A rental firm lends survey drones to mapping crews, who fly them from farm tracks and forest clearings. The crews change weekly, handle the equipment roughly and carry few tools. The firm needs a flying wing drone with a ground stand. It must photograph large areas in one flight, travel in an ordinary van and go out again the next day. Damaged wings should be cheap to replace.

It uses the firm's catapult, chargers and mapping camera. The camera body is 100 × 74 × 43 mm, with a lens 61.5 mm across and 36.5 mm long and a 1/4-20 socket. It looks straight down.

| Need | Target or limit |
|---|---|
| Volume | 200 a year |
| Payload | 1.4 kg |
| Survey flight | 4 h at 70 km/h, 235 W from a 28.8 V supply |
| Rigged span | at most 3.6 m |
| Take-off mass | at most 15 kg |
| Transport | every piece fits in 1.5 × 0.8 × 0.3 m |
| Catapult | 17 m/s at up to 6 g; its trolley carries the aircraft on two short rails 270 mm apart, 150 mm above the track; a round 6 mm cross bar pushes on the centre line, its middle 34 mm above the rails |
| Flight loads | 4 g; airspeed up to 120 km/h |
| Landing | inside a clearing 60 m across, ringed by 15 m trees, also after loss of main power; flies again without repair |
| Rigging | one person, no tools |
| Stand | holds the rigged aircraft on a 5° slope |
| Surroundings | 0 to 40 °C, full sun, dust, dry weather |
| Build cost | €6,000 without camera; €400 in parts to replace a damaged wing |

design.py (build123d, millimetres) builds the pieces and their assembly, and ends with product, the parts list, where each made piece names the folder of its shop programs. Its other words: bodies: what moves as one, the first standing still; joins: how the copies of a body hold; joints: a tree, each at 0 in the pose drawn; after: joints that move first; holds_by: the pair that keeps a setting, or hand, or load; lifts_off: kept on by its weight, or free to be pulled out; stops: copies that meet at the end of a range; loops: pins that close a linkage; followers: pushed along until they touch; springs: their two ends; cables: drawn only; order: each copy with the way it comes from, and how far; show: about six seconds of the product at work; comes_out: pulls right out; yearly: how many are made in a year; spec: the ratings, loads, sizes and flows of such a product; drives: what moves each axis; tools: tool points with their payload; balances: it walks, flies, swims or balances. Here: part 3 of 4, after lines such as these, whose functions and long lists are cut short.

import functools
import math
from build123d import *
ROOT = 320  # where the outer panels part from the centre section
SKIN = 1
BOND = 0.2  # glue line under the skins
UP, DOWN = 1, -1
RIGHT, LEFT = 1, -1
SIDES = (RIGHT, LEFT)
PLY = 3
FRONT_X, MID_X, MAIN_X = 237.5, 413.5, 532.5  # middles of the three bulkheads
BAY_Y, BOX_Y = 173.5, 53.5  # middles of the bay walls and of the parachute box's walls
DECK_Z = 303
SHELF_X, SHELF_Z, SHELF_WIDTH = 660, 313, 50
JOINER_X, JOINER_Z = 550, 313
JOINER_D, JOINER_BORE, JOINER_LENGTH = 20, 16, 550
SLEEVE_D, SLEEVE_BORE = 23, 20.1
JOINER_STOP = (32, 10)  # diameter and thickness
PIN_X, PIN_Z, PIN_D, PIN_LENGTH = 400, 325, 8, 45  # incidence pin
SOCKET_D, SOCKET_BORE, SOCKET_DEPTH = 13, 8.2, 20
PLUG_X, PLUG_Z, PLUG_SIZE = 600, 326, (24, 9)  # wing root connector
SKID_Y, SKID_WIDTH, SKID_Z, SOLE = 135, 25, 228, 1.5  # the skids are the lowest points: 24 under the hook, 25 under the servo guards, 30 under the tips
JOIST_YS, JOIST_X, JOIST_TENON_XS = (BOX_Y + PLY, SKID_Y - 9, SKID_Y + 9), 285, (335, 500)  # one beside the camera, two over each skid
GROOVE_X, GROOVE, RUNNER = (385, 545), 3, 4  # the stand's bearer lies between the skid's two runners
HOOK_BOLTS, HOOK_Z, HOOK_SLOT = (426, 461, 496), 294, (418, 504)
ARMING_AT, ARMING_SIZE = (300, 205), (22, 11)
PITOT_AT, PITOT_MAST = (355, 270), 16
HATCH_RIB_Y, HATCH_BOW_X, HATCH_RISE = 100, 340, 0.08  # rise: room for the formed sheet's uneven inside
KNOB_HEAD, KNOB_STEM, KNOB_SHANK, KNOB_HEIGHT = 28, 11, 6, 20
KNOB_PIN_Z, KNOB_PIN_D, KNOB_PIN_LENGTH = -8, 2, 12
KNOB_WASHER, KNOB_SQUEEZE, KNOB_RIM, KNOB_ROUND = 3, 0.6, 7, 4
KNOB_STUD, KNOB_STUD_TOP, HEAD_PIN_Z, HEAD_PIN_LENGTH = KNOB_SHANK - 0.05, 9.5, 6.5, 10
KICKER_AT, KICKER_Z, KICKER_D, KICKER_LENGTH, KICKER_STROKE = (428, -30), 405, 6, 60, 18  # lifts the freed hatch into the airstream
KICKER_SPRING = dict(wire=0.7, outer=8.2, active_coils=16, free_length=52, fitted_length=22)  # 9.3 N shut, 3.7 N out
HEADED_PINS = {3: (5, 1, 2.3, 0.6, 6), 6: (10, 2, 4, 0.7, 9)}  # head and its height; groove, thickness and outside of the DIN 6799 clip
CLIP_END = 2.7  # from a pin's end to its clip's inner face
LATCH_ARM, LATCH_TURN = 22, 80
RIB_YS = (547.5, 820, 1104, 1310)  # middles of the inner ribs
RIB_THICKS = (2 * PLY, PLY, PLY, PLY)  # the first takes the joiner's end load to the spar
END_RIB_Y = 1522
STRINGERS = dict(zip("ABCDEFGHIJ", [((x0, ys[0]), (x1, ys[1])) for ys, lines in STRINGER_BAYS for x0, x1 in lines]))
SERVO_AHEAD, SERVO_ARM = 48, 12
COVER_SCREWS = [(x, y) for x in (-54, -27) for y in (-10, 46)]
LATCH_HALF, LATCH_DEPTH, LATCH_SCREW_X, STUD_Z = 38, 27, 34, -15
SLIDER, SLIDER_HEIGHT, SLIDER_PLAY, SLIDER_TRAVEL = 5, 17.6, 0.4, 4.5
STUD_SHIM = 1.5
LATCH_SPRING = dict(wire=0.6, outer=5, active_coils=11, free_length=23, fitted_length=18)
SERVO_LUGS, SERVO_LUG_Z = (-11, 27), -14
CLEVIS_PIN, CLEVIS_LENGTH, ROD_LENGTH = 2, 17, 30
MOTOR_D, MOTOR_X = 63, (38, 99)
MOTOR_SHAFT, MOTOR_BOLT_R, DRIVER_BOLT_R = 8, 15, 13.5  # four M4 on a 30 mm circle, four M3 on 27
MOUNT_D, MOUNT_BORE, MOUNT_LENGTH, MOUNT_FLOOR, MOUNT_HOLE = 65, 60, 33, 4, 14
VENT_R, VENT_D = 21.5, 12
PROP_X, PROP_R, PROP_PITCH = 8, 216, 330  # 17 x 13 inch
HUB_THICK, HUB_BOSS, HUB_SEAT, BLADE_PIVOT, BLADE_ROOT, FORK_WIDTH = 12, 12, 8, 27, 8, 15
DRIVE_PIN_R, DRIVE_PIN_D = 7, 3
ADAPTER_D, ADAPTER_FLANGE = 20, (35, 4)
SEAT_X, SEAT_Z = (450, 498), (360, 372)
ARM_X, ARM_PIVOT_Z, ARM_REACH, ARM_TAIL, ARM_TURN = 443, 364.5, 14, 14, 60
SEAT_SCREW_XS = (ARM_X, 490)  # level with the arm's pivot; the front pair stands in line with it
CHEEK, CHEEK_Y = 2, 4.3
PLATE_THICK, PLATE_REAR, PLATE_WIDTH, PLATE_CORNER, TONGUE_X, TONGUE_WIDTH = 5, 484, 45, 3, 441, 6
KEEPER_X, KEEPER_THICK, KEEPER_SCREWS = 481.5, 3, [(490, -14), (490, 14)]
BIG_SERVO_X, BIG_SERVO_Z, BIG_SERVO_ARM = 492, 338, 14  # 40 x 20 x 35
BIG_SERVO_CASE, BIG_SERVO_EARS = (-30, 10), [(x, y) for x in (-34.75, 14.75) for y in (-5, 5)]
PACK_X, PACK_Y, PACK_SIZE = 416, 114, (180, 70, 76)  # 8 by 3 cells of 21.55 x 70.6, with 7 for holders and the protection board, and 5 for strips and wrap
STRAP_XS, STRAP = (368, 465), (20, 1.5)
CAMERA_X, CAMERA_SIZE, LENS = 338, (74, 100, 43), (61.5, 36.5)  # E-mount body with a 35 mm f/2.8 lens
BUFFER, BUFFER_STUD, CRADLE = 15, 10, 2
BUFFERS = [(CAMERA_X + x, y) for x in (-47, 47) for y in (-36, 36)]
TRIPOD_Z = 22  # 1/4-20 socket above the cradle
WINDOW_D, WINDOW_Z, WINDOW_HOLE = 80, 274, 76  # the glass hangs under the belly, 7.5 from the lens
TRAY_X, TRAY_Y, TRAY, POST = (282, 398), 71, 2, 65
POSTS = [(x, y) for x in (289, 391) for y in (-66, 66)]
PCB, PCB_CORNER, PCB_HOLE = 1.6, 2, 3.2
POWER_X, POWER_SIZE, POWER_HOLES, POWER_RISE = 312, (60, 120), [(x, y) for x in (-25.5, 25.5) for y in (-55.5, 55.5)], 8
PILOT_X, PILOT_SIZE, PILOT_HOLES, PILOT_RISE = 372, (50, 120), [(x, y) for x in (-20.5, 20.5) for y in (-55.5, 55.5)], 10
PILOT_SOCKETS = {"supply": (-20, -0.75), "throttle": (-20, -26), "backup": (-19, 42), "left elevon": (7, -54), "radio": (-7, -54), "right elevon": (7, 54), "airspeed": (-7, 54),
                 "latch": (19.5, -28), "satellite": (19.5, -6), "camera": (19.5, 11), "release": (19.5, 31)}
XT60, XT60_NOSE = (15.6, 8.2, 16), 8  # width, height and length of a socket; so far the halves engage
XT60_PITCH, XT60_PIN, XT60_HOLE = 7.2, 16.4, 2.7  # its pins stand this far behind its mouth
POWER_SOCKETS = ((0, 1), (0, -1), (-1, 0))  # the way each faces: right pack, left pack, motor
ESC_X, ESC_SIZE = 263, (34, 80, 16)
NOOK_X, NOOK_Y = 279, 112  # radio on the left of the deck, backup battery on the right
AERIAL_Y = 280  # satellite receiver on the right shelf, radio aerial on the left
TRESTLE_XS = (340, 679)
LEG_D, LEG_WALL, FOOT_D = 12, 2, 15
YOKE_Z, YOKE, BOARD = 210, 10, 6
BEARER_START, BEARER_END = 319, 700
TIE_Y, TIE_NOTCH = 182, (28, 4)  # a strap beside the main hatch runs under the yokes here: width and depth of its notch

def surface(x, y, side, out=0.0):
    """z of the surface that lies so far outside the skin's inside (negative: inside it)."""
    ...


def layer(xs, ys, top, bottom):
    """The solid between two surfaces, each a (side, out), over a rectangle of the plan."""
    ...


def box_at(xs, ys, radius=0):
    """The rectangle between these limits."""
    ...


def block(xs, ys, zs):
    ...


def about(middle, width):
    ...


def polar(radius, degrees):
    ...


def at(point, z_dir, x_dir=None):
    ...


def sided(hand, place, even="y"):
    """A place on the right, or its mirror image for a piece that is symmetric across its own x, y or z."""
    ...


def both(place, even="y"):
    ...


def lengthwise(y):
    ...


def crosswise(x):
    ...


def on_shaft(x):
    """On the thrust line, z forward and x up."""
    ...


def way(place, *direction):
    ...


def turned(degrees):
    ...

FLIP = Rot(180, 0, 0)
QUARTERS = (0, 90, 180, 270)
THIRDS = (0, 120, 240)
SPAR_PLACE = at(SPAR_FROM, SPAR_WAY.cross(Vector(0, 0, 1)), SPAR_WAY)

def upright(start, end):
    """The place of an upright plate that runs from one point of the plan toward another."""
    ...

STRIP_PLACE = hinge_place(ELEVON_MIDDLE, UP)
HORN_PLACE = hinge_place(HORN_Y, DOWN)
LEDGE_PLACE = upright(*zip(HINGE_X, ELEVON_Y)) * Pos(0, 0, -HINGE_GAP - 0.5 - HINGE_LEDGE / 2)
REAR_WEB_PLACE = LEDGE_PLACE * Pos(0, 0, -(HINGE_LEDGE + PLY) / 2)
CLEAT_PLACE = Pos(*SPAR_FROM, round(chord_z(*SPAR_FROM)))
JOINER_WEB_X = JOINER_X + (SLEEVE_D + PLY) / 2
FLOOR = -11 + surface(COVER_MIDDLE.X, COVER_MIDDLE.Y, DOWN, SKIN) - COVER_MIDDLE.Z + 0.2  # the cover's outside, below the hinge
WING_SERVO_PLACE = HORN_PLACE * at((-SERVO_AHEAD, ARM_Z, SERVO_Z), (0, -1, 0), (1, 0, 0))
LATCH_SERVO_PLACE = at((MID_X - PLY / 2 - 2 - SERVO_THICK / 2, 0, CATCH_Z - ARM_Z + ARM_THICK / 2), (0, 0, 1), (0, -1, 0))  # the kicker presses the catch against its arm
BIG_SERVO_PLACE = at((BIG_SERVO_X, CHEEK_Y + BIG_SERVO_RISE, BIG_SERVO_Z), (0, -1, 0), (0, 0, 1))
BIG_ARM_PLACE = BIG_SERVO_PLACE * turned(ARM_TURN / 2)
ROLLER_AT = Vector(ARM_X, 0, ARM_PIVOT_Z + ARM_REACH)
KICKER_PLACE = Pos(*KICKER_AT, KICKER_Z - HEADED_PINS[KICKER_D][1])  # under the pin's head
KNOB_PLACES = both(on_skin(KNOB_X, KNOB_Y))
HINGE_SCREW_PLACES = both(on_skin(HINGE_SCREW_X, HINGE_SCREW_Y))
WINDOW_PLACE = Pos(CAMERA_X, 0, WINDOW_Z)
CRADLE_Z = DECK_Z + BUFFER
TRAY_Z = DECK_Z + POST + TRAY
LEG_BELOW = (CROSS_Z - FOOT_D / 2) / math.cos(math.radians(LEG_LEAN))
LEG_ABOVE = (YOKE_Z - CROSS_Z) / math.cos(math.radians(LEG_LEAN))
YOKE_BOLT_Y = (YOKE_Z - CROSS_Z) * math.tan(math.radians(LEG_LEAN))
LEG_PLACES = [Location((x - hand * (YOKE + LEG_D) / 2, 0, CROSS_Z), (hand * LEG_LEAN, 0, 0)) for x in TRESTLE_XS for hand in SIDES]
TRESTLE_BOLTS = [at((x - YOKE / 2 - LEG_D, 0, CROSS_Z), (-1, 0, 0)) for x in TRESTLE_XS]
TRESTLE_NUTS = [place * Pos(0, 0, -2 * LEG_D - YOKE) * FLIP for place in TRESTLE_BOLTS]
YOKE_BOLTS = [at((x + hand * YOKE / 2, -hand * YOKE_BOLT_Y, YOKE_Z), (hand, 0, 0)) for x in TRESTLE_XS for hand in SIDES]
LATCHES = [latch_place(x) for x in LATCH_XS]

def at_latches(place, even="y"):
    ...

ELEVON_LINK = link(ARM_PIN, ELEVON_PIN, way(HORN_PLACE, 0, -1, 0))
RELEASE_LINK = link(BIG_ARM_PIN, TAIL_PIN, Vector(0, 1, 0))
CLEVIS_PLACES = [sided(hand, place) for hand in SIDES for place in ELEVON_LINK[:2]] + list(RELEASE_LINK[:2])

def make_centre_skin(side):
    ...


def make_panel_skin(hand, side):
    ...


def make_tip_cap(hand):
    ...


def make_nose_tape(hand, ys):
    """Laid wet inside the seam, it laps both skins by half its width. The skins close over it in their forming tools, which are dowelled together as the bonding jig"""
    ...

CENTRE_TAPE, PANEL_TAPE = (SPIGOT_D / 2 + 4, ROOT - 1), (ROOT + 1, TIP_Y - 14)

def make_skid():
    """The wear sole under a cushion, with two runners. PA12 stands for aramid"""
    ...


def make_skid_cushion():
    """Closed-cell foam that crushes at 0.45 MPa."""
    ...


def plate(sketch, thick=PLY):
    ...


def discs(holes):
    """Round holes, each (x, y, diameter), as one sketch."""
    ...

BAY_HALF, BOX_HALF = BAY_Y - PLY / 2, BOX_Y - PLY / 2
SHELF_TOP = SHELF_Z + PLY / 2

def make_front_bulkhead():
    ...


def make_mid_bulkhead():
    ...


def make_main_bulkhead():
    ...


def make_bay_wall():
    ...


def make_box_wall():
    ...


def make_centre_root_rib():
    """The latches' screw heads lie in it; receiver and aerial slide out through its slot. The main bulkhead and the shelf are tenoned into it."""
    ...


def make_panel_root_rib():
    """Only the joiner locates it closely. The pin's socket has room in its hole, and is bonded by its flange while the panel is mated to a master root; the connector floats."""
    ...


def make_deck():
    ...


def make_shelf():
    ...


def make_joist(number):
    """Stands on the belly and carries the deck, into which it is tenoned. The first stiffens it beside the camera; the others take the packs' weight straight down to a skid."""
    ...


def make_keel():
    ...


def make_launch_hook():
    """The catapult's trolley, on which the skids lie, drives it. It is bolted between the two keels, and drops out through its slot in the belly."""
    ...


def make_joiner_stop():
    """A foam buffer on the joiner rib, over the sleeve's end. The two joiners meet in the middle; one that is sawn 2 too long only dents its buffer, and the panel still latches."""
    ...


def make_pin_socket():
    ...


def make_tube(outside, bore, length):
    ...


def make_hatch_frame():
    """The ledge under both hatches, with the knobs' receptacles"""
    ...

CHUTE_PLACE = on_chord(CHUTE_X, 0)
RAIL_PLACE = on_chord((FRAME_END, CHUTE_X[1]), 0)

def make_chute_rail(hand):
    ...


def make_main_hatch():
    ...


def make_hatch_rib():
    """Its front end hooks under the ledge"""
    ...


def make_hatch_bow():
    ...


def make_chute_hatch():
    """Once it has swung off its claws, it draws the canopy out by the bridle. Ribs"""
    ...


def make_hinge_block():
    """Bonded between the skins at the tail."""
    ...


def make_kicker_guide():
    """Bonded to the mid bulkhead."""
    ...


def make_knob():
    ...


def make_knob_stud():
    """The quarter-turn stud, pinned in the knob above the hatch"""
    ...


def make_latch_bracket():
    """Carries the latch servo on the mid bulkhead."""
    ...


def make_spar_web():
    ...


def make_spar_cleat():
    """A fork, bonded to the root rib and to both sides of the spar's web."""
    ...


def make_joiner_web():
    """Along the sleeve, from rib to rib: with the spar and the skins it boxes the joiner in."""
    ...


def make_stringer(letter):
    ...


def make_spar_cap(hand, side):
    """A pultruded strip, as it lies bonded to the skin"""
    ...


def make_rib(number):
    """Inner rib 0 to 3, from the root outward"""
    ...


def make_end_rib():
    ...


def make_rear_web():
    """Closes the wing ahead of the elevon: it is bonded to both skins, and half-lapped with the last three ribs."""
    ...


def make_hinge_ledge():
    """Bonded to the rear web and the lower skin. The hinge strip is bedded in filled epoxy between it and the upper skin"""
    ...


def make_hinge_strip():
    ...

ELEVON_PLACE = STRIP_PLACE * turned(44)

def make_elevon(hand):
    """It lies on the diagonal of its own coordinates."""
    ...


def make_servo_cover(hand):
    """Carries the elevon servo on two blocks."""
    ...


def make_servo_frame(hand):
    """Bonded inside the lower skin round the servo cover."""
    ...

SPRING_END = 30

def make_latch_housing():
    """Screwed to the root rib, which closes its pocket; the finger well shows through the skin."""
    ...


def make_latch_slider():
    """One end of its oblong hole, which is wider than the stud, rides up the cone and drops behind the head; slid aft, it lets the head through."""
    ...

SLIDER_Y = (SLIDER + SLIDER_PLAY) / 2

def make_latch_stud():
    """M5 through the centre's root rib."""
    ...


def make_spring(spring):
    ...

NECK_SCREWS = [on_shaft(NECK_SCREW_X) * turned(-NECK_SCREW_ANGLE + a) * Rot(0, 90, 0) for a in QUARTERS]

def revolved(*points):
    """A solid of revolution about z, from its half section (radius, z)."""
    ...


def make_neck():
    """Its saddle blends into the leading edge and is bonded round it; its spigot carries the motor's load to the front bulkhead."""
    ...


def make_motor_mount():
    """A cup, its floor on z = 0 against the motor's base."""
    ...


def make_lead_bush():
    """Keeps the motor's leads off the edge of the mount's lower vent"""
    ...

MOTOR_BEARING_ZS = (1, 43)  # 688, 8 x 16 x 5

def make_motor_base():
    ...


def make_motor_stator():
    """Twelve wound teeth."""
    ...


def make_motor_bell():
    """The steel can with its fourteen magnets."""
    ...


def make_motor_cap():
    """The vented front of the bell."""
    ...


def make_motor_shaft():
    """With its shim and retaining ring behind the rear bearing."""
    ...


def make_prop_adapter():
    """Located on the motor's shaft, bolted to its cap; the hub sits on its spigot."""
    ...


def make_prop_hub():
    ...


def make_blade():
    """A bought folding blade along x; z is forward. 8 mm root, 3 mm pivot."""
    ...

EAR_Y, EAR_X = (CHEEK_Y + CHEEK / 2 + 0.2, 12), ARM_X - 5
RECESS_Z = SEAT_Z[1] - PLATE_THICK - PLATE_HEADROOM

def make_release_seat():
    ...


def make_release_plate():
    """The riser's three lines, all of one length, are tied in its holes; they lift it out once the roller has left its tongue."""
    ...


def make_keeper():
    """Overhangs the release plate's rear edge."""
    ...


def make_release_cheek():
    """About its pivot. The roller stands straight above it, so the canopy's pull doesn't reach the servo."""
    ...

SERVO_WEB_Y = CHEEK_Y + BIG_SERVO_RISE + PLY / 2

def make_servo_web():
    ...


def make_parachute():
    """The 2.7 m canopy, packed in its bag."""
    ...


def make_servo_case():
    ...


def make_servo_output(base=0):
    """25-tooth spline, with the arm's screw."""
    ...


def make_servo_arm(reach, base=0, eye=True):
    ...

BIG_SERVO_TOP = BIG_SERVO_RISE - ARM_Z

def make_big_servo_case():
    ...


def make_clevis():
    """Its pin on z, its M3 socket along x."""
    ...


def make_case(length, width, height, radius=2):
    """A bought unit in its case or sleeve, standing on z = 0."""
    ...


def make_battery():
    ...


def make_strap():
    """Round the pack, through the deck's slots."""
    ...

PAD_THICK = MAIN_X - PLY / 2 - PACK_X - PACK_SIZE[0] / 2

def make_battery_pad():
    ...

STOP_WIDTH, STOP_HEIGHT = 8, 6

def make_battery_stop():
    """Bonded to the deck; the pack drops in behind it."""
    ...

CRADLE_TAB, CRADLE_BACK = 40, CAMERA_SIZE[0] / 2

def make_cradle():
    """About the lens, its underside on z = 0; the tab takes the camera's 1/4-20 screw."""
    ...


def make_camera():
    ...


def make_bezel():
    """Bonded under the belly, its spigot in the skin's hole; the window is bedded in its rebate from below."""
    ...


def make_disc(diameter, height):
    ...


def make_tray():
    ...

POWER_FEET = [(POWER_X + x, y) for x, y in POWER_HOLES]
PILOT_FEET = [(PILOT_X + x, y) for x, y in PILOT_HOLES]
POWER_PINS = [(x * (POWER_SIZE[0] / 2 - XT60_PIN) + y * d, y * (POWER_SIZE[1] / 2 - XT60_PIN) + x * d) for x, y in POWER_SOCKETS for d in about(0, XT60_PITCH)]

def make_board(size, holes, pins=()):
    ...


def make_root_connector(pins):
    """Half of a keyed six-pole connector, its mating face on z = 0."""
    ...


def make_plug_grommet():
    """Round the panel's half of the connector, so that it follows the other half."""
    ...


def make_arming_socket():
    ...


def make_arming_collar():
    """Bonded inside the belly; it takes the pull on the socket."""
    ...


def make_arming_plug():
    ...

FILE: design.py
def make_power_half(plug, inlet):
    """An XT60 board socket, its mouth on z = 0, or its cable plug. The live half has the nose and the other the shroud; the minus edge is chamfered as a key."""
    width, height, length = XT60
    parting, end = 0 if inlet else -XT60_NOSE, 9 if plug else -length
    fit = (1.96, (-XT60_NOSE, 0), Mode.ADD) if plug == inlet else (2, (-XT60_NOSE - 0.2, 0.2), Mode.SUBTRACT)
    with BuildPart() as half:
        for shrink, zs, mode in ((0, (parting, end), Mode.ADD), fit):
            with BuildSketch(Plane.XY.offset(zs[0])) as section:
                Rectangle(width - shrink, height - shrink)
                chamfer(section.vertices().group_by(Axis.X)[-1 if inlet else 0], 2.5 - shrink / 4)
            extrude(amount=zs[1] - zs[0], mode=mode)
        if not plug:
            with BuildSketch(Plane.XZ.offset(-1.2)):
                add(discs([(x, -XT60_PIN, XT60_HOLE - 0.3) for x in about(0, XT60_PITCH)]))
            extrude(amount=height / 2 + PCB + 2.4)
    return half.part


def make_pitot():
    """Its mast passes through the belly, outside the propeller's wash, and ends 43 above the skids."""
    with BuildPart() as pitot:
        add(revolved((0, -PITOT_MAST), (4, -PITOT_MAST), (4, 14), (0, 14)))
        with Locations(Location((0, 0, 4 - PITOT_MAST), (0, -90, 0))):
            add(revolved((0, 0), (2.5, 0), (2.5, 52), (1, 56), (0.6, 56), (0.6, 45), (0, 45)))
    return pitot.part


def make_pitot_foot():
    """Bonded inside the belly; the mast is bonded in its bore."""
    with BuildPart() as foot:
        with Locations(PITOT_PLACE):
            add(revolved((4.1, -3), (12, -3), (12, 4), (6.5, 6), (6.5, 12), (4.1, 12)))
        add(layer(about(PITOT_AT[0], 40), about(PITOT_AT[1], 40), (DOWN, -BOND / 2), (DOWN, 20)), mode=Mode.SUBTRACT)
    return foot.part


# ================================================================ ground stand
LEG_TOP, LEG_HOLE = 12, 5.3


def make_leg():
    """About the bolt at the crossing."""
    with BuildPart() as leg:
        with Locations((0, 0, -LEG_BELOW)):
            add(make_tube(LEG_D, LEG_D - 2 * LEG_WALL, LEG_BELOW + LEG_ABOVE + LEG_TOP))
        with Locations(*[Location((0, 0, z), (0, 90, 0)) for z in (0, LEG_ABOVE)]):
            Cylinder(LEG_HOLE / 2, LEG_D + 2, mode=Mode.SUBTRACT)
    return leg.part


def make_foot():
    with BuildPart() as foot:
        Sphere(FOOT_D / 2, arc_size2=0, align=None)
        bore = LEG_D / 2 - 0.2  # stretched over the tube
        add(revolved((bore, 0), (FOOT_D / 2, 0), (FOOT_D / 2, 16), (bore, 16)))
    return foot.part


def make_yoke():
    with BuildSketch() as outline:
        add(box_at(about(0, 2 * TIE_Y + 46), about(YOKE_Z, 30), 5))
        add(discs([(hand * YOKE_BOLT_Y, YOKE_Z, LEG_HOLE) for hand in SIDES]), mode=Mode.SUBTRACT)
        for hand in SIDES:
            add(box_at(about(hand * SKID_Y, BOARD + 0.2), (YOKE_Z, 300)), mode=Mode.SUBTRACT)
            add(box_at(about(hand * TIE_Y, TIE_NOTCH[0]), (YOKE_Z - 20, YOKE_Z - 15 + TIE_NOTCH[1])), mode=Mode.SUBTRACT)
    return plate(outline, YOKE)


def make_bearer():
    """A belly skid lies on it; its front end also stands close under the skid's, should the nose dip"""
    low, top, (front, rear) = YOKE_Z - 12, SKID_Z + GROOVE, (GROOVE_X[0] + 0.3, GROOVE_X[1] - 0.3)
    with BuildSketch() as outline:
        Polygon((BEARER_START, low), (BEARER_END, low), (BEARER_END, YOKE_Z + 15), (rear, YOKE_Z + 15), (rear, top), (front, top), (front, SKID_Z - 0.5), (BEARER_START, SKID_Z - 0.5), align=None)
        for x in TRESTLE_XS:
            add(box_at(about(x, YOKE + 0.2), (low - 1, YOKE_Z)), mode=Mode.SUBTRACT)
    return plate(outline, BOARD)


# ================================================================ standard parts
def make_screw(d, length, head, height, key, dome=0.1):
    """Its head stands on z = 0; dome is the share of the head's height that is rounded."""
    with BuildPart() as screw:
        add(revolved((0, -length), (0.38 * d, -length), (d / 2, 0.12 * d - length), (d / 2, 0), (head / 2, 0), (head / 2, height), (0, height)))
        fillet(screw.edges().filter_by(GeomType.CIRCLE).sort_by(Axis.Z)[-1], dome * height)
        with BuildSketch(Plane.XY.offset(height)):
            RegularPolygon(key / 2, 6, major_radius=False)
        extrude(amount=-0.55 * height, mode=Mode.SUBTRACT)
    return screw.part


def make_cap_screw(d, length):
    return make_screw(d, length, *{3: (5.5, 3, 2.5), 4: (7, 4, 3), 5: (8.5, 5, 4)}[d])


def make_button_screw(d, length):
    return make_screw(d, length, *{3: (5.7, 1.65, 2), 4: (7.6, 2.2, 2.5)}[d], dome=0.85)


def make_tapping_screw(d, length):
    return make_screw(d, length, 1.9 * d, 0.83 * d, 0.6 * d, dome=0.5)


def make_insert(d, length):
    """Heat-set, its face on z = 0."""
    with BuildPart() as insert:
        add(revolved((d / 2, 0), (d / 2, -length), (d / 2 + 0.5, -length), (d / 2 + 0.5, 0)))
    return insert.part


def make_hexagon(across, height, bore):
    with BuildPart() as hexagon:
        with BuildSketch():
            RegularPolygon(across / 2, 6, major_radius=False)
            Circle(bore / 2, mode=Mode.SUBTRACT)
        extrude(amount=height)
    return hexagon.part


HEXAGON_STANDOFF_M = 3  # thread, major diameter
HEXAGON_STANDOFF_L = POWER_RISE  # length
HEXAGON_STANDOFF_AF = 5.5  # width across flats
HEXAGON_STANDOFF_DEPTH = POWER_RISE / 2  # thread depth from each end; half of L where it runs right through


def make_hexagon_standoff_standoff():
    up = (Align.CENTER, Align.CENTER, Align.MIN)
    with BuildPart() as standoff:
        Cylinder(0.59 * HEXAGON_STANDOFF_AF, HEXAGON_STANDOFF_L, align=up)
        chamfer(standoff.edges().filter_by(GeomType.CIRCLE), 0.08 * HEXAGON_STANDOFF_AF)  # turned ends, which cut the hexagon's corners
        with BuildSketch():
            RegularPolygon(HEXAGON_STANDOFF_AF / 2, 6, major_radius=False, rotation=30)
        extrude(amount=HEXAGON_STANDOFF_L, mode=Mode.INTERSECT)
        with Locations((0, 0, 0), (0, 0, HEXAGON_STANDOFF_L - HEXAGON_STANDOFF_DEPTH)):
            Cylinder(HEXAGON_STANDOFF_M / 2, HEXAGON_STANDOFF_DEPTH, align=up, mode=Mode.SUBTRACT)  # threads, at their major diameter
    return standoff.part


def make_lock_nut(d):
    across, steel, height = {3: (5.5, 2.4, 4), 4: (7, 3.2, 5), 5: (8, 4.7, 6.2)}[d]
    with BuildPart() as nut:
        add(make_hexagon(across, steel, d))
        add(make_tube(0.94 * across, d, height))
    return nut.part


def make_screw_rod():
    with BuildPart() as rod:
        Cylinder(1.5, ROD_LENGTH, align=(Align.CENTER, Align.CENTER, Align.MAX))
    return rod.part


def make_isolator():
    """Rubber between two plates, each with an M4 stud."""
    with BuildPart() as isolator:
        add(make_disc(BUFFER, BUFFER))
        with Locations((0, 0, BUFFER / 2)):
            Cylinder(2, BUFFER + 2 * BUFFER_STUD)
    return isolator.part


DAMPER_THREAD = 4


def make_damper():
    """Rubber between two plates, each tapped M3."""
    with BuildPart() as damper:
        add(make_disc(8, PILOT_RISE))
        with Locations((0, 0, PILOT_RISE), FLIP):
            Hole(1.5, DAMPER_THREAD)
    return damper.part


def make_spring_pin(d, length):
    """ISO 8752, as fitted, from z = 0 up."""
    with BuildPart() as pin:
        add(make_tube(d, 0.6 * d, length))
        chamfer(pin.edges().filter_by(GeomType.CIRCLE).group_by(SortBy.RADIUS)[-1], 0.1 * d)
        add(block(about(0, 0.12 * d), (-d, 0), (0, length)), mode=Mode.SUBTRACT)
    return pin.part


def make_headed_pin(d, length):
    """Grooved for a clip; its head stands on z = 0."""
    head, height, groove, clip, _ = HEADED_PINS[d]
    r, z = d / 2 - 0.015, CLIP_END - length
    with BuildPart() as pin:
        add(revolved((0, -length), (0.4 * d, -length), (r, 0.15 * d - length), (r, z - clip - 0.025), (groove / 2, z - clip - 0.025), (groove / 2, z + 0.025), (r, z + 0.025), (r, 0),
                     (head / 2, 0), (head / 2, height / 2), (head / 2 - height / 2, height), (0, height)))
    return pin.part


def make_clip(d):
    """For a pin of diameter d; it opens toward x."""
    groove, thick, outside = HEADED_PINS[d][2:]
    with BuildPart() as clip:
        add(make_tube(outside, groove, thick))
        add(block((0, outside), about(0, 0.85 * groove), (0, thick)), mode=Mode.SUBTRACT)
    return clip.part


SLEEVE_END = RIB_YS[0] + RIB_THICKS[0] / 2
JOINER_END = SLEEVE_END - 2 * (SLEEVE_END - JOINER_LENGTH) / 3  # the end play lies in three equal gaps
SLEEVE_LENGTH = SLEEVE_END - ROOT
ON_JOINER = at((JOINER_X, 0, JOINER_Z), (0, 1, 0))
ON_PIN = at((PIN_X, ROOT, PIN_Z), (0, 1, 0))
ON_PLUG = at((PLUG_X, ROOT, PLUG_Z), (0, 1, 0), (1, 0, 0))
ON_STUD = at((0, -PLY, STUD_Z), (0, 1, 0), (1, 0, 0))
STUD_PLACES = [sided(hand, latch * ON_STUD * Pos(0, 0, shim)) for hand in SIDES for latch, shim in zip(LATCHES, (0, STUD_SHIM))]
ON_MOTOR = on_shaft(MOTOR_X[1])
ON_HUB = on_shaft(PROP_X)
ON_ROLLER = at(ROLLER_AT, (0, -1, 0), (1, 0, 0))
BLADE_BOLTS = [ON_HUB * turned(a) * Location((BLADE_PIVOT, 0, 0), (90, 0, 0)) for a in THIRDS]
SERVO_SCREWS = [place * at((x, side, SERVO_LUG_Z), (0, side, 0)) for place, side in ((WING_SERVO_PLACE, 1), (LATCH_SERVO_PLACE, -1)) for x in SERVO_LUGS]
SEAT_SCREWS = [at((x, hand * (BOX_Y + PLY / 2), ARM_PIVOT_Z), (0, hand, 0)) for hand in SIDES for x in SEAT_SCREW_XS]
HOOK_SCREWS = [at((x, -1.5 * PLY, HOOK_Z), (0, -1, 0)) for x in HOOK_BOLTS]
HOOK_NUTS = [place * Pos(0, 0, -3 * PLY) * FLIP for place in HOOK_SCREWS]
UNDER_DECK = [Pos(*p, DECK_Z - PLY) * FLIP for p in BUFFERS]
WASHER = 0.8  # M4
ON_RELEASE_PIN, RELEASE_PIN_LENGTH = at((ARM_X, -EAR_Y[1], ARM_PIVOT_Z), (0, -1, 0), (1, 0, 0)), 27
ARMING_PLACE = Pos(*ARMING_AT, surface(*ARMING_AT, DOWN, SKIN) - 4)
PITOT_PLACE = Pos(*PITOT_AT, surface(*PITOT_AT, DOWN, SKIN))
POWER_TOP, PILOT_TOP = TRAY_Z + POWER_RISE + PCB, TRAY_Z + PILOT_RISE + PCB
XT60_PLACES = [at((POWER_X + x * POWER_SIZE[0] / 2, y * POWER_SIZE[1] / 2, POWER_TOP + XT60[1] / 2), (x, y, 0), (-y, x, 0)) for x, y in POWER_SOCKETS]
SENSOR_PLACE = at((325, BAY_HALF, 318), (0, -1, 0), (1, 0, 0))

if __name__ == "__main__":
    HERE = Location()
    wing_servo, wing_output, clevis, washer = make_servo_case(), make_servo_output(), make_clevis(), make_tube(9, 4.3, WASHER)
    servo_places = [*both(WING_SERVO_PLACE), LATCH_SERVO_PLACE]
    ribs = [make_rib(number) for number in range(len(RIB_YS))]
    copies = lambda piece, places: [place * piece for place in places]
    assembly = Compound(children=[
        *copies(make_leg(), LEG_PLACES),  # Leg
        *copies(make_foot(), [p * Pos(0, 0, -LEG_BELOW) for p in LEG_PLACES]),  # Foot
        *copies(make_yoke(), [crosswise(x) for x in TRESTLE_XS]),  # Yoke
        *copies(make_bearer(), both(lengthwise(SKID_Y), "z")),  # Bearer
        *copies(make_tube(10, 5.3, YOKE), [p * Pos(0, 0, -LEG_D - YOKE) for p in TRESTLE_BOLTS]),  # Trestle spacer
        *copies(make_tube(10, 5.3, 1), TRESTLE_BOLTS + TRESTLE_NUTS),  # Trestle washer
        *copies(make_cap_screw(5, 45), [p * Pos(0, 0, 1) for p in TRESTLE_BOLTS]),  # Trestle bolt
        *copies(make_tube(10, 5.3, 1), YOKE_BOLTS),  # Yoke washer
        *copies(make_cap_screw(5, 30), [p * Pos(0, 0, 1) for p in YOKE_BOLTS]),  # Yoke bolt
        *copies(make_lock_nut(5), [p * Pos(0, 0, 1) for p in TRESTLE_NUTS]),  # Trestle nut
        *copies(make_lock_nut(5), [p * Pos(0, 0, -LEG_D - YOKE) * FLIP for p in YOKE_BOLTS]),  # Yoke nut

        HERE * make_centre_skin(UP),  # Upper centre skin-1
        HERE * make_centre_skin(DOWN),  # Lower centre skin-1
        HERE * make_nose_tape(RIGHT, CENTRE_TAPE),  # Right centre tape-1
        HERE * make_nose_tape(LEFT, CENTRE_TAPE),  # Left centre tape-1
        *copies(make_skid_cushion(), both(lengthwise(SKID_Y), "z")),  # Skid cushion
        *copies(make_skid(), both(Pos(0, SKID_Y, 0))),  # Skid
        crosswise(FRONT_X) * make_front_bulkhead(),  # Front bulkhead-1
        crosswise(MID_X) * make_mid_bulkhead(),  # Mid bulkhead-1
        crosswise(MAIN_X) * make_main_bulkhead(),  # Main bulkhead-1
        *copies(make_bay_wall(), both(lengthwise(BAY_Y), "z")),  # Bay wall
        *copies(make_box_wall(), both(lengthwise(BOX_Y), "z")),  # Box wall
        *copies(make_centre_root_rib(), both(lengthwise(ROOT - PLY / 2), "z")),  # Centre root rib
        Pos(0, 0, DECK_Z - PLY / 2) * make_deck(),  # Deck-1
        *copies(make_joist(0), both(lengthwise(JOIST_YS[0]), "z")),  # Camera joist
        *copies(make_joist(1), both(lengthwise(JOIST_YS[1]), "z")),  # Inner joist
        *copies(make_joist(2), both(lengthwise(JOIST_YS[2]), "z")),  # Outer joist
        *copies(make_shelf(), both(Pos(SHELF_X, 0, SHELF_Z), "x")),  # Shelf
        *copies(make_keel(), both(lengthwise(PLY), "z")),  # Keel

        lengthwise(0) * make_launch_hook(),  # Launch hook-1
        *copies(washer, HOOK_SCREWS + HOOK_NUTS),  # Hook washer
        *copies(make_button_screw(4, 16), [p * Pos(0, 0, WASHER) for p in HOOK_SCREWS]),  # Hook screw
        *copies(make_lock_nut(4), [p * Pos(0, 0, WASHER) for p in HOOK_NUTS]),  # Hook nut
        ON_JOINER * Pos(0, 0, -ROOT) * make_tube(SLEEVE_D, SLEEVE_BORE, 2 * ROOT),  # Carry-through tube-1
        *copies(make_tube(JOINER_D, JOINER_BORE, JOINER_LENGTH), both(ON_JOINER * Pos(0, 0, JOINER_END - JOINER_LENGTH))),  # Joiner
        *copies(make_joiner_stop(), both(ON_JOINER * Pos(0, 0, SLEEVE_END + JOINER_STOP[1] / 2))),  # Joiner stop
        *copies(make_pin_socket(), both(ON_PIN * FLIP * Pos(0, 0, PLY)) + both(ON_PIN * Pos(0, 0, PLY))),  # Pin socket
        *copies(make_root_connector(False), both(ON_PLUG)),  # Root socket
        *copies(make_latch_stud(), STUD_PLACES),  # Latch stud
        *copies(make_tube(10, 5.1, STUD_SHIM), both(LATCHES[1] * ON_STUD)),  # Stud shim
        *copies(make_tube(10, 5.3, 1), at_latches(ON_STUD * Pos(0, 0, -PLY - 1))),  # Stud washer
        *copies(make_lock_nut(5), at_latches(ON_STUD * Pos(0, 0, -PLY - 1) * FLIP)),  # Stud nut

        HERE * make_hatch_frame(),  # Hatch frame-1
        RAIL_PLACE * make_chute_rail(RIGHT),  # Right chute rail-1
        RAIL_PLACE * make_chute_rail(LEFT),  # Left chute rail-1
        HERE * make_main_hatch(),  # Main hatch-1
        *copies(make_hatch_rib(), both(lengthwise(HATCH_RIB_Y), "z")),  # Hatch rib
        crosswise(HATCH_BOW_X) * make_hatch_bow(),  # Hatch bow-1
        *copies(make_knob(), KNOB_PLACES),  # Knob
        *copies(make_knob_stud(), KNOB_PLACES),  # Knob stud
        *copies(make_spring_pin(KNOB_PIN_D, HEAD_PIN_LENGTH), [p * Location((-HEAD_PIN_LENGTH / 2, 0, HEAD_PIN_Z), (0, 90, 0)) for p in KNOB_PLACES]),  # Head pin
        *copies(make_tube(16, KNOB_SHANK - 0.2, KNOB_WASHER), [p * Pos(0, 0, -KNOB_SQUEEZE) for p in KNOB_PLACES]),  # Knob washer
        *copies(make_spring_pin(KNOB_PIN_D, KNOB_PIN_LENGTH), [p * Location((-KNOB_PIN_LENGTH / 2, 0, KNOB_PIN_Z), (0, 90, 0)) for p in KNOB_PLACES]),  # Knob pin
        CHUTE_PLACE * make_chute_hatch(),  # Parachute hatch-1
        HERE * make_hinge_block(),  # Hinge block-1
        KICKER_PLACE * make_kicker_guide(),  # Kicker guide-1
        KICKER_PLACE * FLIP * make_spring(KICKER_SPRING),  # Kicker spring-1
        KICKER_PLACE * make_headed_pin(KICKER_D, KICKER_LENGTH),  # Kicker-1
        KICKER_PLACE * Pos(0, 0, CLIP_END - KICKER_LENGTH) * Rot(0, 180, 0) * make_clip(KICKER_D),  # Kicker clip-1
        *copies(make_insert(4, 6), [p * Pos(0, 0, -SKIN - 0.2) for p in HINGE_SCREW_PLACES]),  # Hinge insert
        *copies(washer, HINGE_SCREW_PLACES),  # Hinge washer
        *copies(make_button_screw(4, 8), [p * Pos(0, 0, WASHER) for p in HINGE_SCREW_PLACES]),  # Hinge screw
        LATCH_SERVO_PLACE * make_latch_bracket(),  # Latch bracket-1
        *copies(wing_servo, servo_places),  # Servo
        *copies(wing_output, servo_places),  # Servo output
        *copies(make_servo_arm(SERVO_ARM), both(WING_SERVO_PLACE * turned(-90))),  # Servo arm
        LATCH_SERVO_PLACE * turned(90) * make_servo_arm(LATCH_ARM + 1, eye=False),  # Latch arm-1
        *copies(make_tapping_screw(2.2, 6.5), [sided(hand, p) for hand in SIDES for p in SERVO_SCREWS[:2]] + SERVO_SCREWS[2:]),  # Servo screw

        HERE * make_release_seat(),  # Release seat-1
        *copies(washer, SEAT_SCREWS),  # Seat washer
        *copies(make_button_screw(4, 12), [p * Pos(0, 0, WASHER) for p in SEAT_SCREWS]),  # Seat screw
        Pos(0, 0, RECESS_Z + PLATE_THICK / 2) * make_release_plate(),  # Release plate-1
        Pos(0, 0, SEAT_Z[1] + KEEPER_THICK / 2) * make_keeper(),  # Keeper-1
        *copies(make_cap_screw(4, 10), [Pos(*p, SEAT_Z[1] + KEEPER_THICK) for p in KEEPER_SCREWS]),  # Keeper screw
        *copies(make_release_cheek(), both(Pos(ARM_X, 0, ARM_PIVOT_Z) * lengthwise(CHEEK_Y), "z")),  # Release cheek
        ON_RELEASE_PIN * make_headed_pin(3, RELEASE_PIN_LENGTH),  # Release pin-1
        ON_RELEASE_PIN * Pos(0, 0, CLIP_END - RELEASE_PIN_LENGTH) * FLIP * make_clip(3),  # Release clip-1
        ON_ROLLER * Pos(0, 0, -3.25) * make_tube(13, 6.05, 6.5),  # Roller-1
        ON_ROLLER * Pos(0, 0, -3.3) * make_tube(6, 4.05, 6.6),  # Roller sleeve-1
        ON_ROLLER * Pos(0, 0, CHEEK_Y + CHEEK / 2) * make_cap_screw(4, 16),  # Roller screw-1
        ON_ROLLER * Pos(0, 0, -CHEEK_Y - CHEEK / 2) * FLIP * make_lock_nut(4),  # Roller nut-1
        lengthwise(SERVO_WEB_Y) * make_servo_web(),  # Servo web-1
        BIG_SERVO_PLACE * make_big_servo_case(),  # Release servo-1
        BIG_SERVO_PLACE * make_servo_output(BIG_SERVO_TOP),  # Release servo output-1
        BIG_ARM_PLACE * make_servo_arm(BIG_SERVO_ARM, BIG_SERVO_TOP),  # Release servo arm-1
        *copies(make_button_screw(3, 10), [BIG_SERVO_PLACE * Pos(*p, -PLY) * FLIP for p in BIG_SERVO_EARS]),  # Ear screw
        *copies(make_lock_nut(3), [BIG_SERVO_PLACE * Pos(*p, 2.5) * turned(30) for p in BIG_SERVO_EARS]),  # Ear nut
        *copies(clevis, CLEVIS_PLACES),  # Clevis
        *copies(make_disc(CLEVIS_PIN, 6), [p * Pos(0, 0, -3) for p in CLEVIS_PLACES]),  # Clevis pin
        *copies(make_screw_rod(), [*both(ELEVON_LINK[2]), RELEASE_LINK[2]]),  # Push rod
        *copies(make_hexagon(5.5, 2.4, 3), [p * Location((CLEVIS_LENGTH, 0, 0), (0, 90, 0)) for p in CLEVIS_PLACES]),  # Rod nut
        HERE * make_parachute(),  # Parachute-1

        HERE * make_neck(),  # Neck-1
        *copies(make_insert(4, 6), [p * Pos(0, 0, MOUNT_BORE / 2 - 0.4) for p in NECK_SCREWS]),  # Neck insert
        *copies(make_button_screw(4, 8), [p * Pos(0, 0, MOUNT_D / 2) for p in NECK_SCREWS]),  # Neck screw
        ON_MOTOR * make_motor_mount(),  # Motor mount-1
        *copies(make_cap_screw(4, 10), [ON_MOTOR * turned(a + 45) * Pos(MOTOR_BOLT_R, 0, -MOUNT_FLOOR) * FLIP for a in QUARTERS]),  # Motor screw
        ON_MOTOR * Pos(-VENT_R, 0, 0) * make_lead_bush(),  # Lead bush-1
        ON_MOTOR * make_motor_base(),  # Motor base-1
        ON_MOTOR * make_motor_stator(),  # Motor stator-1
        *copies(make_tube(16, MOTOR_SHAFT + 0.02, 5), [ON_MOTOR * Pos(0, 0, z) for z in MOTOR_BEARING_ZS]),  # Motor bearing
        ON_MOTOR * make_motor_bell(),  # Motor bell-1
        ON_MOTOR * make_motor_cap(),  # Motor cap-1
        ON_MOTOR * make_motor_shaft(),  # Motor shaft-1
        on_shaft(MOTOR_X[0]) * make_prop_adapter(),  # Propeller adapter-1
        *copies(make_cap_screw(3, 10), [on_shaft(MOTOR_X[0] - ADAPTER_FLANGE[1]) * turned(a + 45) * Pos(DRIVER_BOLT_R, 0, 0) for a in QUARTERS]),  # Adapter screw
        ON_HUB * Pos(-DRIVE_PIN_R, 0, -HUB_THICK / 2 - 5) * make_spring_pin(DRIVE_PIN_D, 12),  # Drive pin-1
        ON_HUB * make_prop_hub(),  # Propeller hub-1
        ON_HUB * Pos(0, 0, HUB_THICK / 2) * make_tube(15, 5.3, 2),  # Hub washer-1
        ON_HUB * Pos(0, 0, HUB_THICK / 2 + 2) * make_cap_screw(5, 16),  # Hub screw-1
        *copies(make_blade(), [ON_HUB * turned(a) for a in THIRDS]),  # Blade
        *copies(make_cap_screw(3, 20), [p * Pos(0, 0, FORK_WIDTH / 2) for p in BLADE_BOLTS]),  # Blade bolt
        *copies(make_lock_nut(3), [p * Pos(0, 0, -FORK_WIDTH / 2) * FLIP for p in BLADE_BOLTS]),  # Blade nut

        *copies(make_battery(), both(Pos(PACK_X, PACK_Y, DECK_Z))),  # Battery
        *copies(make_strap(), [Pos(x, hand * PACK_Y, DECK_Z) for hand in SIDES for x in STRAP_XS]),  # Strap
        *copies(make_battery_pad(), both(crosswise(MAIN_X - PLY / 2 - PAD_THICK / 2) * Pos(PACK_Y, DECK_Z + 16), "x")),  # Battery pad
        *copies(make_battery_stop(), both(Pos(PACK_X - (PACK_SIZE[0] + STOP_WIDTH) / 2, PACK_Y, DECK_Z + STOP_HEIGHT / 2))),  # Battery stop
        HERE * make_bezel(),  # Window bezel-1
        WINDOW_PLACE * make_disc(WINDOW_D, 2),  # Window-1
        *copies(make_isolator(), [Pos(*p, DECK_Z) for p in BUFFERS]),  # Camera isolator
        *copies(washer, UNDER_DECK),  # Isolator washer
        *copies(make_lock_nut(4), [p * Pos(0, 0, WASHER) for p in UNDER_DECK] + [Pos(*p, CRADLE_Z + CRADLE) * turned(30) for p in BUFFERS]),  # Isolator nut
        Pos(CAMERA_X, 0, CRADLE_Z) * make_cradle(),  # Cradle-1
        Pos(CAMERA_X, 0, CRADLE_Z + CRADLE) * make_camera(),  # Camera-1
        at((CAMERA_X + CRADLE_BACK + CRADLE, 0, CRADLE_Z + CRADLE + TRIPOD_Z), (1, 0, 0)) * make_screw(6.35, 7, 12, 3, 4),  # Camera screw-1
        *copies(make_hexagon(5.5, POST, 3), [Pos(*p, DECK_Z) for p in POSTS]),  # Tray post
        *copies(make_button_screw(3, 8), [Pos(*p, DECK_Z - PLY) * FLIP for p in POSTS] + [Pos(*p, TRAY_Z) for p in POSTS]),  # Post screw
        Pos(0, 0, TRAY_Z - TRAY / 2) * make_tray(),  # Avionics tray-1
        *copies(make_hexagon_standoff_standoff(), [Pos(*p, TRAY_Z) for p in POWER_FEET]),  # Board standoff
        *copies(make_damper(), [Pos(*p, TRAY_Z) for p in PILOT_FEET]),  # Autopilot damper
        *copies(make_button_screw(3, 5), [Pos(*p, TRAY_Z - TRAY) * FLIP for p in POWER_FEET + PILOT_FEET]),  # Tray screw
        *copies(make_button_screw(3, 5), [Pos(*p, TRAY_Z + rise + PCB) for feet, rise in ((POWER_FEET, POWER_RISE), (PILOT_FEET, PILOT_RISE)) for p in feet]),  # Board screw
        Pos(POWER_X, 0, TRAY_Z + POWER_RISE) * make_board(POWER_SIZE, POWER_HOLES, POWER_PINS),  # Power board-1
        Pos(PILOT_X, 0, TRAY_Z + PILOT_RISE) * make_board(PILOT_SIZE, PILOT_HOLES),  # Autopilot board-1
        *copies(make_power_half(plug=False, inlet=True), XT60_PLACES[:2]),  # Power socket
        XT60_PLACES[2] * make_power_half(plug=False, inlet=False),  # Motor outlet-1
        *copies(make_power_half(plug=True, inlet=True), XT60_PLACES[:2]),  # Power plug
        XT60_PLACES[2] * make_power_half(plug=True, inlet=False),  # Motor plug-1
        Pos(ESC_X, 0, DECK_Z) * make_case(*ESC_SIZE, 4),  # Speed controller-1
        Pos(NOOK_X, -NOOK_Y, DECK_Z) * make_case(24, 56, 14),  # Radio modem-1
        Pos(NOOK_X, NOOK_Y, DECK_Z) * make_case(22, 68, 18, 4),  # Backup battery-1
        Pos(SHELF_X, AERIAL_Y, SHELF_TOP) * make_case(46, 46, 13, 16),  # Satellite receiver-1
        Pos(SHELF_X, -AERIAL_Y, SHELF_TOP) * make_case(14, 70, 4),  # Radio aerial-1
        SENSOR_PLACE * make_case(26, 18, 10),  # Airspeed sensor-1
        PITOT_PLACE * make_pitot(),  # Pitot-1
        HERE * make_pitot_foot(),  # Pitot foot-1
        ARMING_PLACE * make_arming_socket(),  # Arming socket-1
        HERE * make_arming_collar(),  # Arming collar-1
        ARMING_PLACE * make_arming_plug(),  # Arming plug-1

        HERE * make_panel_skin(RIGHT, UP),  # Right upper skin-1
        HERE * make_panel_skin(RIGHT, DOWN),  # Right lower skin-1
        HERE * make_panel_skin(LEFT, UP),  # Left upper skin-1
        HERE * make_panel_skin(LEFT, DOWN),  # Left lower skin-1
        HERE * make_tip_cap(RIGHT),  # Right tip cap-1
        HERE * make_tip_cap(LEFT),  # Left tip cap-1
        HERE * make_nose_tape(RIGHT, PANEL_TAPE),  # Right nose tape-1
        HERE * make_nose_tape(LEFT, PANEL_TAPE),  # Left nose tape-1
        *copies(make_spar_web(), both(SPAR_PLACE, "z")),  # Spar web
        *copies(make_spar_cleat(), both(CLEAT_PLACE, "z")),  # Spar cleat
        *copies(make_joiner_web(), [at((JOINER_WEB_X, 0, 0), (hand, 0, 0), (0, hand, 0)) for hand in SIDES]),  # Joiner web
        *copies(make_stringer("A"), both(upright(*STRINGERS["A"]), "z")),  # Stringer A
        *copies(make_stringer("B"), both(upright(*STRINGERS["B"]), "z")),  # Stringer B
        *copies(make_stringer("C"), both(upright(*STRINGERS["C"]), "z")),  # Stringer C
        *copies(make_stringer("D"), both(upright(*STRINGERS["D"]), "z")),  # Stringer D
        *copies(make_stringer("E"), both(upright(*STRINGERS["E"]), "z")),  # Stringer E
        *copies(make_stringer("F"), both(upright(*STRINGERS["F"]), "z")),  # Stringer F
        *copies(make_stringer("G"), both(upright(*STRINGERS["G"]), "z")),  # Stringer G
        *copies(make_stringer("H"), both(upright(*STRINGERS["H"]), "z")),  # Stringer H
        *copies(make_stringer("I"), both(upright(*STRINGERS["I"]), "z")),  # Stringer I
        *copies(make_stringer("J"), both(upright(*STRINGERS["J"]), "z")),  # Stringer J
        HERE * make_spar_cap(RIGHT, UP),  # Right upper cap-1
        HERE * make_spar_cap(RIGHT, DOWN),  # Right lower cap-1
        HERE * make_spar_cap(LEFT, UP),  # Left upper cap-1
        HERE * make_spar_cap(LEFT, DOWN),  # Left lower cap-1
        *copies(make_panel_root_rib(), both(lengthwise(ROOT + PLY / 2), "z")),  # Panel root rib
        *copies(ribs[0], both(lengthwise(RIB_YS[0]), "z")),  # Joiner rib
        *copies(ribs[1], both(lengthwise(RIB_YS[1]), "z")),  # Middle rib
        *copies(ribs[2], both(lengthwise(RIB_YS[2]), "z")),  # Elevon rib
        *copies(ribs[3], both(lengthwise(RIB_YS[3]), "z")),  # Outer rib
        *copies(make_end_rib(), both(lengthwise(END_RIB_Y), "z")),  # End rib
        *copies(make_rear_web(), both(REAR_WEB_PLACE, "z")),  # Rear web
        *copies(make_hinge_ledge(), both(LEDGE_PLACE, "z")),  # Hinge ledge
        *copies(make_tube(SLEEVE_D, SLEEVE_BORE, SLEEVE_LENGTH), both(ON_JOINER * Pos(0, 0, ROOT))),  # Panel sleeve
        *copies(make_disc(PIN_D, PIN_LENGTH), both(ON_PIN * Pos(0, 0, PLY + SOCKET_DEPTH - PIN_LENGTH))),  # Incidence pin
        *copies(make_root_connector(True), both(ON_PLUG * FLIP)),  # Root plug
        *copies(make_plug_grommet(), both(ON_PLUG * FLIP)),  # Plug grommet
        *copies(make_latch_housing(), at_latches(HERE, "x")),  # Latch housing
        *copies(make_latch_slider(), at_latches(lengthwise(SLIDER_Y), "z")),  # Latch slider
        *copies(make_spring(LATCH_SPRING), at_latches(at((SPRING_END, SLIDER_Y, STUD_Z), (-1, 0, 0)))),  # Latch spring
        *copies(make_tapping_screw(2.9, 13), [sided(hand, latch * at((end * LATCH_SCREW_X, -PLY, STUD_Z), (0, -1, 0))) for hand in SIDES for latch in LATCHES for end in SIDES]),  # Latch screw
        *copies(make_hinge_strip(), both(STRIP_PLACE)),  # Hinge strip
        ELEVON_PLACE * make_elevon(RIGHT),  # Right elevon-1
        sided(LEFT, ELEVON_PLACE) * make_elevon(LEFT),  # Left elevon-1
        HORN_PLACE * make_servo_frame(RIGHT),  # Right servo frame-1
        sided(LEFT, HORN_PLACE) * make_servo_frame(LEFT),  # Left servo frame-1
        HORN_PLACE * make_servo_cover(RIGHT),  # Right servo cover-1
        sided(LEFT, HORN_PLACE) * make_servo_cover(LEFT),  # Left servo cover-1
        *copies(make_tapping_screw(2.2, 6.5), [sided(hand, HORN_PLACE * Pos(*p, FLOOR) * FLIP) for hand in SIDES for p in COVER_SCREWS]),  # Cover screw
    ])


# ================================================================ the product
ORANGE = "#c4581a paint"
HANDS = ((RIGHT, "right", 1), (LEFT, "left", 2))


def made(material, finish, *names, **more):
    return {name: {"folder": name.lower().replace(" ", "_"), "material": material, "finish": finish, **more} for name in names}


def bought(what, material, finish, grams, **more):
    return {"bought": what, "material": material, "finish": finish, "grams": grams, **more}


def standard(what, *names, **more):
    return {name: {"bought": what, **more} for name in names}


def pair(name):
    return f"Right {name}", f"Left {name}"


def tapped(d, pitch, start, end, male=False):
    return {"male": male, "d": d, "pitch": pitch, "from": list(start), "to": list(end)}


def tapped_round(d, pitch, radius, start, end):
    return [tapped(d, pitch, (*tuple(polar(radius, a + 45))[:2], start), (*tuple(polar(radius, a + 45))[:2], end)) for a in QUARTERS]


def of(name, *numbers):
    """Copies by their numbers."""
    return [f"{name}-{n}" for n in numbers]


def all_of(name, count):
    return of(name, *range(1, count + 1))


def mirrored(hand, point):
    x, y, z = point
    return [x, hand * y, z]


def joined(how, first, *others):
    return [[first, other, how] for other in others]


def put(copies, direction=None, travel=0, **more):
    step = {"put": [copies] if isinstance(copies, str) else list(copies), **more}
    return {**step, "from": list(direction), "travel": travel} if direction else step


def group(name, members, direction, travel, **more):
    """Built aside, then put in as one."""
    return [{"group": name, "steps": members}, put("@" + name, direction, travel, **more)]


def driven(name, places, travel, first=1):
    """Screws, nuts and pins, each along its own axis."""
    return [put(f"{name}-{first + k}", way(place, 0, 0, 1), travel) for k, place in enumerate(places)]


def cable(body, d, finish, *points, first=()):
    """first: the bodies that carry its first points, if others do."""
    spots, bodies = [Vector(p) for p in points], [*first, *[body] * len(points)]
    return {"d": d, "finish": finish, "through": [[b, list(p), list(w)] for b, p, w in zip(bodies, spots, tangents(spots))]}


def tangents(spots):
    ways = [(b - a).normalized() for a, b in zip(spots, spots[1:])]
    return [ways[0], *[(a + b).normalized() for a, b in zip(ways, ways[1:])], ways[-1]]


def ribbon(body, d, colours, across, *points):
    """Cores side by side, at first along across; the band bends without twisting."""
    spots, sides = [Vector(p) for p in points], [Vector(across)]
    for along in tangents(spots):
        sides.append((sides[-1] - along * sides[-1].dot(along)).normalized())
    return [cable(body, d, f"{colour} rubber", *[p + side * d * (k - (len(colours) - 1) / 2) for p, side in zip(spots, sides[1:])]) for k, colour in enumerate(colours)]


def from_pilot(socket, d, colours, *points):
    x, y = PILOT_SOCKETS[socket]
    return ribbon("airframe", d, colours, (0, 1, 0) if abs(x) > 10 else (1, 0, 0), (PILOT_X + x, y, PILOT_TOP + 4), (PILOT_X + x, y, PILOT_TOP + 7), *points)


SERVO_LEAD, DATA_LEAD = (1.3, ("orange", "red", "brown")), (1, ("red", "white", "yellow", "black"))
ABOVE, BELOW, AHEAD, BEHIND, TO_RIGHT, TO_LEFT = (0, 0, 1), (0, 0, -1), (-1, 0, 0), (1, 0, 0), (0, 1, 0), (0, -1, 0)
MOTOR = "brushless outrunner motor 5324, 220 KV, 1500 W, shaft 8"
SERVO = "thin wing servo 30 x 10 x 35.5, digital, 7.4 V, 1.08 N m"
BIG_SERVO = "digital servo 40 x 20 x 35, 7.4 V, 2.3 N m"
CONNECTOR = "keyed six-pole wing connector, 10 A"
ARMING = "XT90-S anti-spark arming connector, 90 A"
CLEVIS = "steel clevis M3 with its 2 mm clip pin"
CARBON = ("carbon fibre", "black plastic")


def stringers(n):
    return [f"Stringer {letter}-{n}" for letter in STRINGERS]


def panel_copies(name, n):
    side = name.title()
    return [f"{side} {piece}-1" for piece in ("upper skin", "lower skin", "nose tape", "tip cap", "upper cap", "lower cap", "servo frame", "servo cover")] + [
        f"{piece}-{n}" for piece in ("Spar web", "Spar cleat", "Joiner web", "Panel root rib", "Joiner rib", "Middle rib", "Elevon rib", "Outer rib", "End rib", "Rear web", "Hinge ledge", "Panel sleeve",
                                     "Joiner stop", "Incidence pin", "Root plug", "Plug grommet", "Hinge strip", "Servo")] + stringers(n) + of("Pin socket", n + 2) + [
        f"{piece}-{k}" for piece in ("Latch housing", "Latch spring", "Servo screw") for k in (2 * n - 1, 2 * n)] + [
        f"{piece}-{k}" for piece in ("Latch screw", "Cover screw") for k in range(4 * n - 3, 4 * n + 1)]


def panel_joins(name, n):
    """The skins are bonded at 35 C, midway between a cool day and a wing in the sun."""
    upper, lower, tape, tip, upper_cap, lower_cap, frame = (f"{name.title()} {piece}-1" for piece in ("upper skin", "lower skin", "nose tape", "tip cap", "upper cap", "lower cap", "servo frame"))
    ribs = [f"{rib} rib-{n}" for rib in ("Panel root", "Joiner", "Middle", "Elevon", "Outer", "End")]
    between = [tape, tip, f"Rear web-{n}", f"Joiner web-{n}", *ribs, *stringers(n)]
    return [*joined("glue", lower, upper, lower_cap, frame, f"Hinge ledge-{n}", *between), *joined("glue", upper, upper_cap, *between),
            *joined("glue", f"Spar web-{n}", upper_cap, lower_cap, f"Spar cleat-{n}", *ribs[1:5]), *joined("glue", f"Panel sleeve-{n}", *ribs[:2], f"Joiner web-{n}"),
            *joined("glue", ribs[0], f"Spar cleat-{n}", f"Joiner web-{n}", f"Pin socket-{n + 2}", f"Plug grommet-{n}"), *joined("glue", ribs[1], f"Joiner web-{n}", f"Joiner stop-{n}"),
            *joined("glue", f"Root plug-{n}", f"Plug grommet-{n}"), *joined("glue", f"Incidence pin-{n}", f"Pin socket-{n + 2}"), *joined("glue", f"Rear web-{n}", f"Hinge ledge-{n}", *ribs[3:]),
            *joined("glue", f"Hinge strip-{n}", f"Hinge ledge-{n}", upper, f"{name.title()} elevon-1")]


def push_rod(n):
    clevises = CLEVIS_PLACES[2 * n - 2:2 * n]
    return [put(f"Push rod-{n}"), *[put(f"{piece}-{2 * n - 1 + k}", way(place, -1, 0, 0), 12) for k, place in enumerate(clevises) for piece in ("Rod nut", "Clevis")]]


def with_panel(hand, name, n, rest, rest_order):
    """A wing panel is built, and the rest of the aircraft is slid home on it with the latches drawn back."""
    side, out, inward = name.title(), (0, hand, 0), (0, -hand, 0)
    horn = sided(hand, HORN_PLACE)
    up, down = way(horn, 0, 0, 1), way(horn, 0, 0, -1)
    root = [put(f"Panel root rib-{n}"), put(f"Pin socket-{n + 2}", out, 6), put(f"Plug grommet-{n}", out, 5), put(f"Root plug-{n}", inward, 16), put(f"Spar cleat-{n}", out, 5)]
    for k in (2 * n - 1, 2 * n):
        root += group(f"latch {k}", [put(f"Latch housing-{k}"), put(f"Latch slider-{k}", inward, 8), put(f"Latch spring-{k}", inward, 8)], out, 10)
        root.append(put(of("Latch screw", 2 * k - 1, 2 * k), inward, 15))
    drive = [put(f"{side} servo cover-1"), put([f"Servo-{n}", f"Servo output-{n}", f"Servo arm-{n}"], up, 22), put(of("Servo screw", 2 * n - 1, 2 * n), up, 8)]
    elevon = [put(f"{side} elevon-1"), put(f"Hinge strip-{n}", way(sided(hand, STRIP_PLACE), -1, 0, -1), 14)]
    members = [
        put(f"{side} lower skin-1"), put(f"{side} nose tape-1", ABOVE, 80), put(f"{side} servo frame-1", ABOVE, 15), put(f"{side} lower cap-1", ABOVE, 60), put(f"Spar web-{n}", ABOVE, 100),
        put([f"{rib} rib-{n}" for rib in ("Joiner", "Middle", "Elevon", "Outer", "End")], ABOVE, 80), *group(f"{name} root", root, ABOVE, 110),
        put(f"Panel sleeve-{n}", inward, 240), put(f"Joiner stop-{n}", ABOVE, 50), put(f"Joiner web-{n}", ABOVE, 90), put(stringers(n), ABOVE, 100), put(f"Incidence pin-{n}", inward, 26),
        put(f"Rear web-{n}", ABOVE, 30), put(f"Hinge ledge-{n}", ABOVE, 30), *group(f"{name} elevon", elevon, (1, 0, 0.5), 40), put(f"{side} upper cap-1", ABOVE, 30), put(f"{side} tip cap-1", ABOVE, 15),
        put(f"{side} upper skin-1", ABOVE, 100), *group(f"{name} servo", drive, down, 20),
        put(of("Cover screw", *range(4 * n - 3, 4 * n + 1)), down, 8), *group(f"{name} rod", push_rod(n), down, 12), *driven("Clevis pin", CLEVIS_PLACES[2 * n - 2:2 * n], 7, 2 * n - 1)]
    sliders = {f"Latch slider-{2 * n - 1 + k}": list(way(latch, SLIDER_TRAVEL, 0, 0)) for k, latch in enumerate(LATCHES)}
    return [*members, *group(rest, [*rest_order, put(f"Joiner-{n}", out, ROOT + 5)], inward, 235, aside=sliders)]

def stand_order():
    order = []
    for n in (1, 2):
        legs = (2 * n - 1, 2 * n)
        members = [put(f"Yoke-{n}")]
        for k, side, back in zip(legs, (AHEAD, BEHIND), (BEHIND, AHEAD)):
            members += [put(f"Leg-{k}", side, 15), put(f"Yoke washer-{k}", back, 3), put(f"Yoke bolt-{k}", back, 32), put(f"Yoke nut-{k}", side, 10), put(f"Foot-{k}", way(LEG_PLACES[k - 1], 0, 0, -1), 20)]
        members += [put(f"Trestle spacer-{n}", BELOW, 30), put(f"Trestle washer-{n}", AHEAD, 3), put(f"Trestle bolt-{n}", AHEAD, 47), put(f"Trestle washer-{n + 2}", BEHIND, 12),
                    put(f"Trestle nut-{n}", BEHIND, 12)]
        order += group(f"trestle {n}", members, ABOVE, 20)
    return order + [put(all_of("Bearer", 2), ABOVE, 30)]
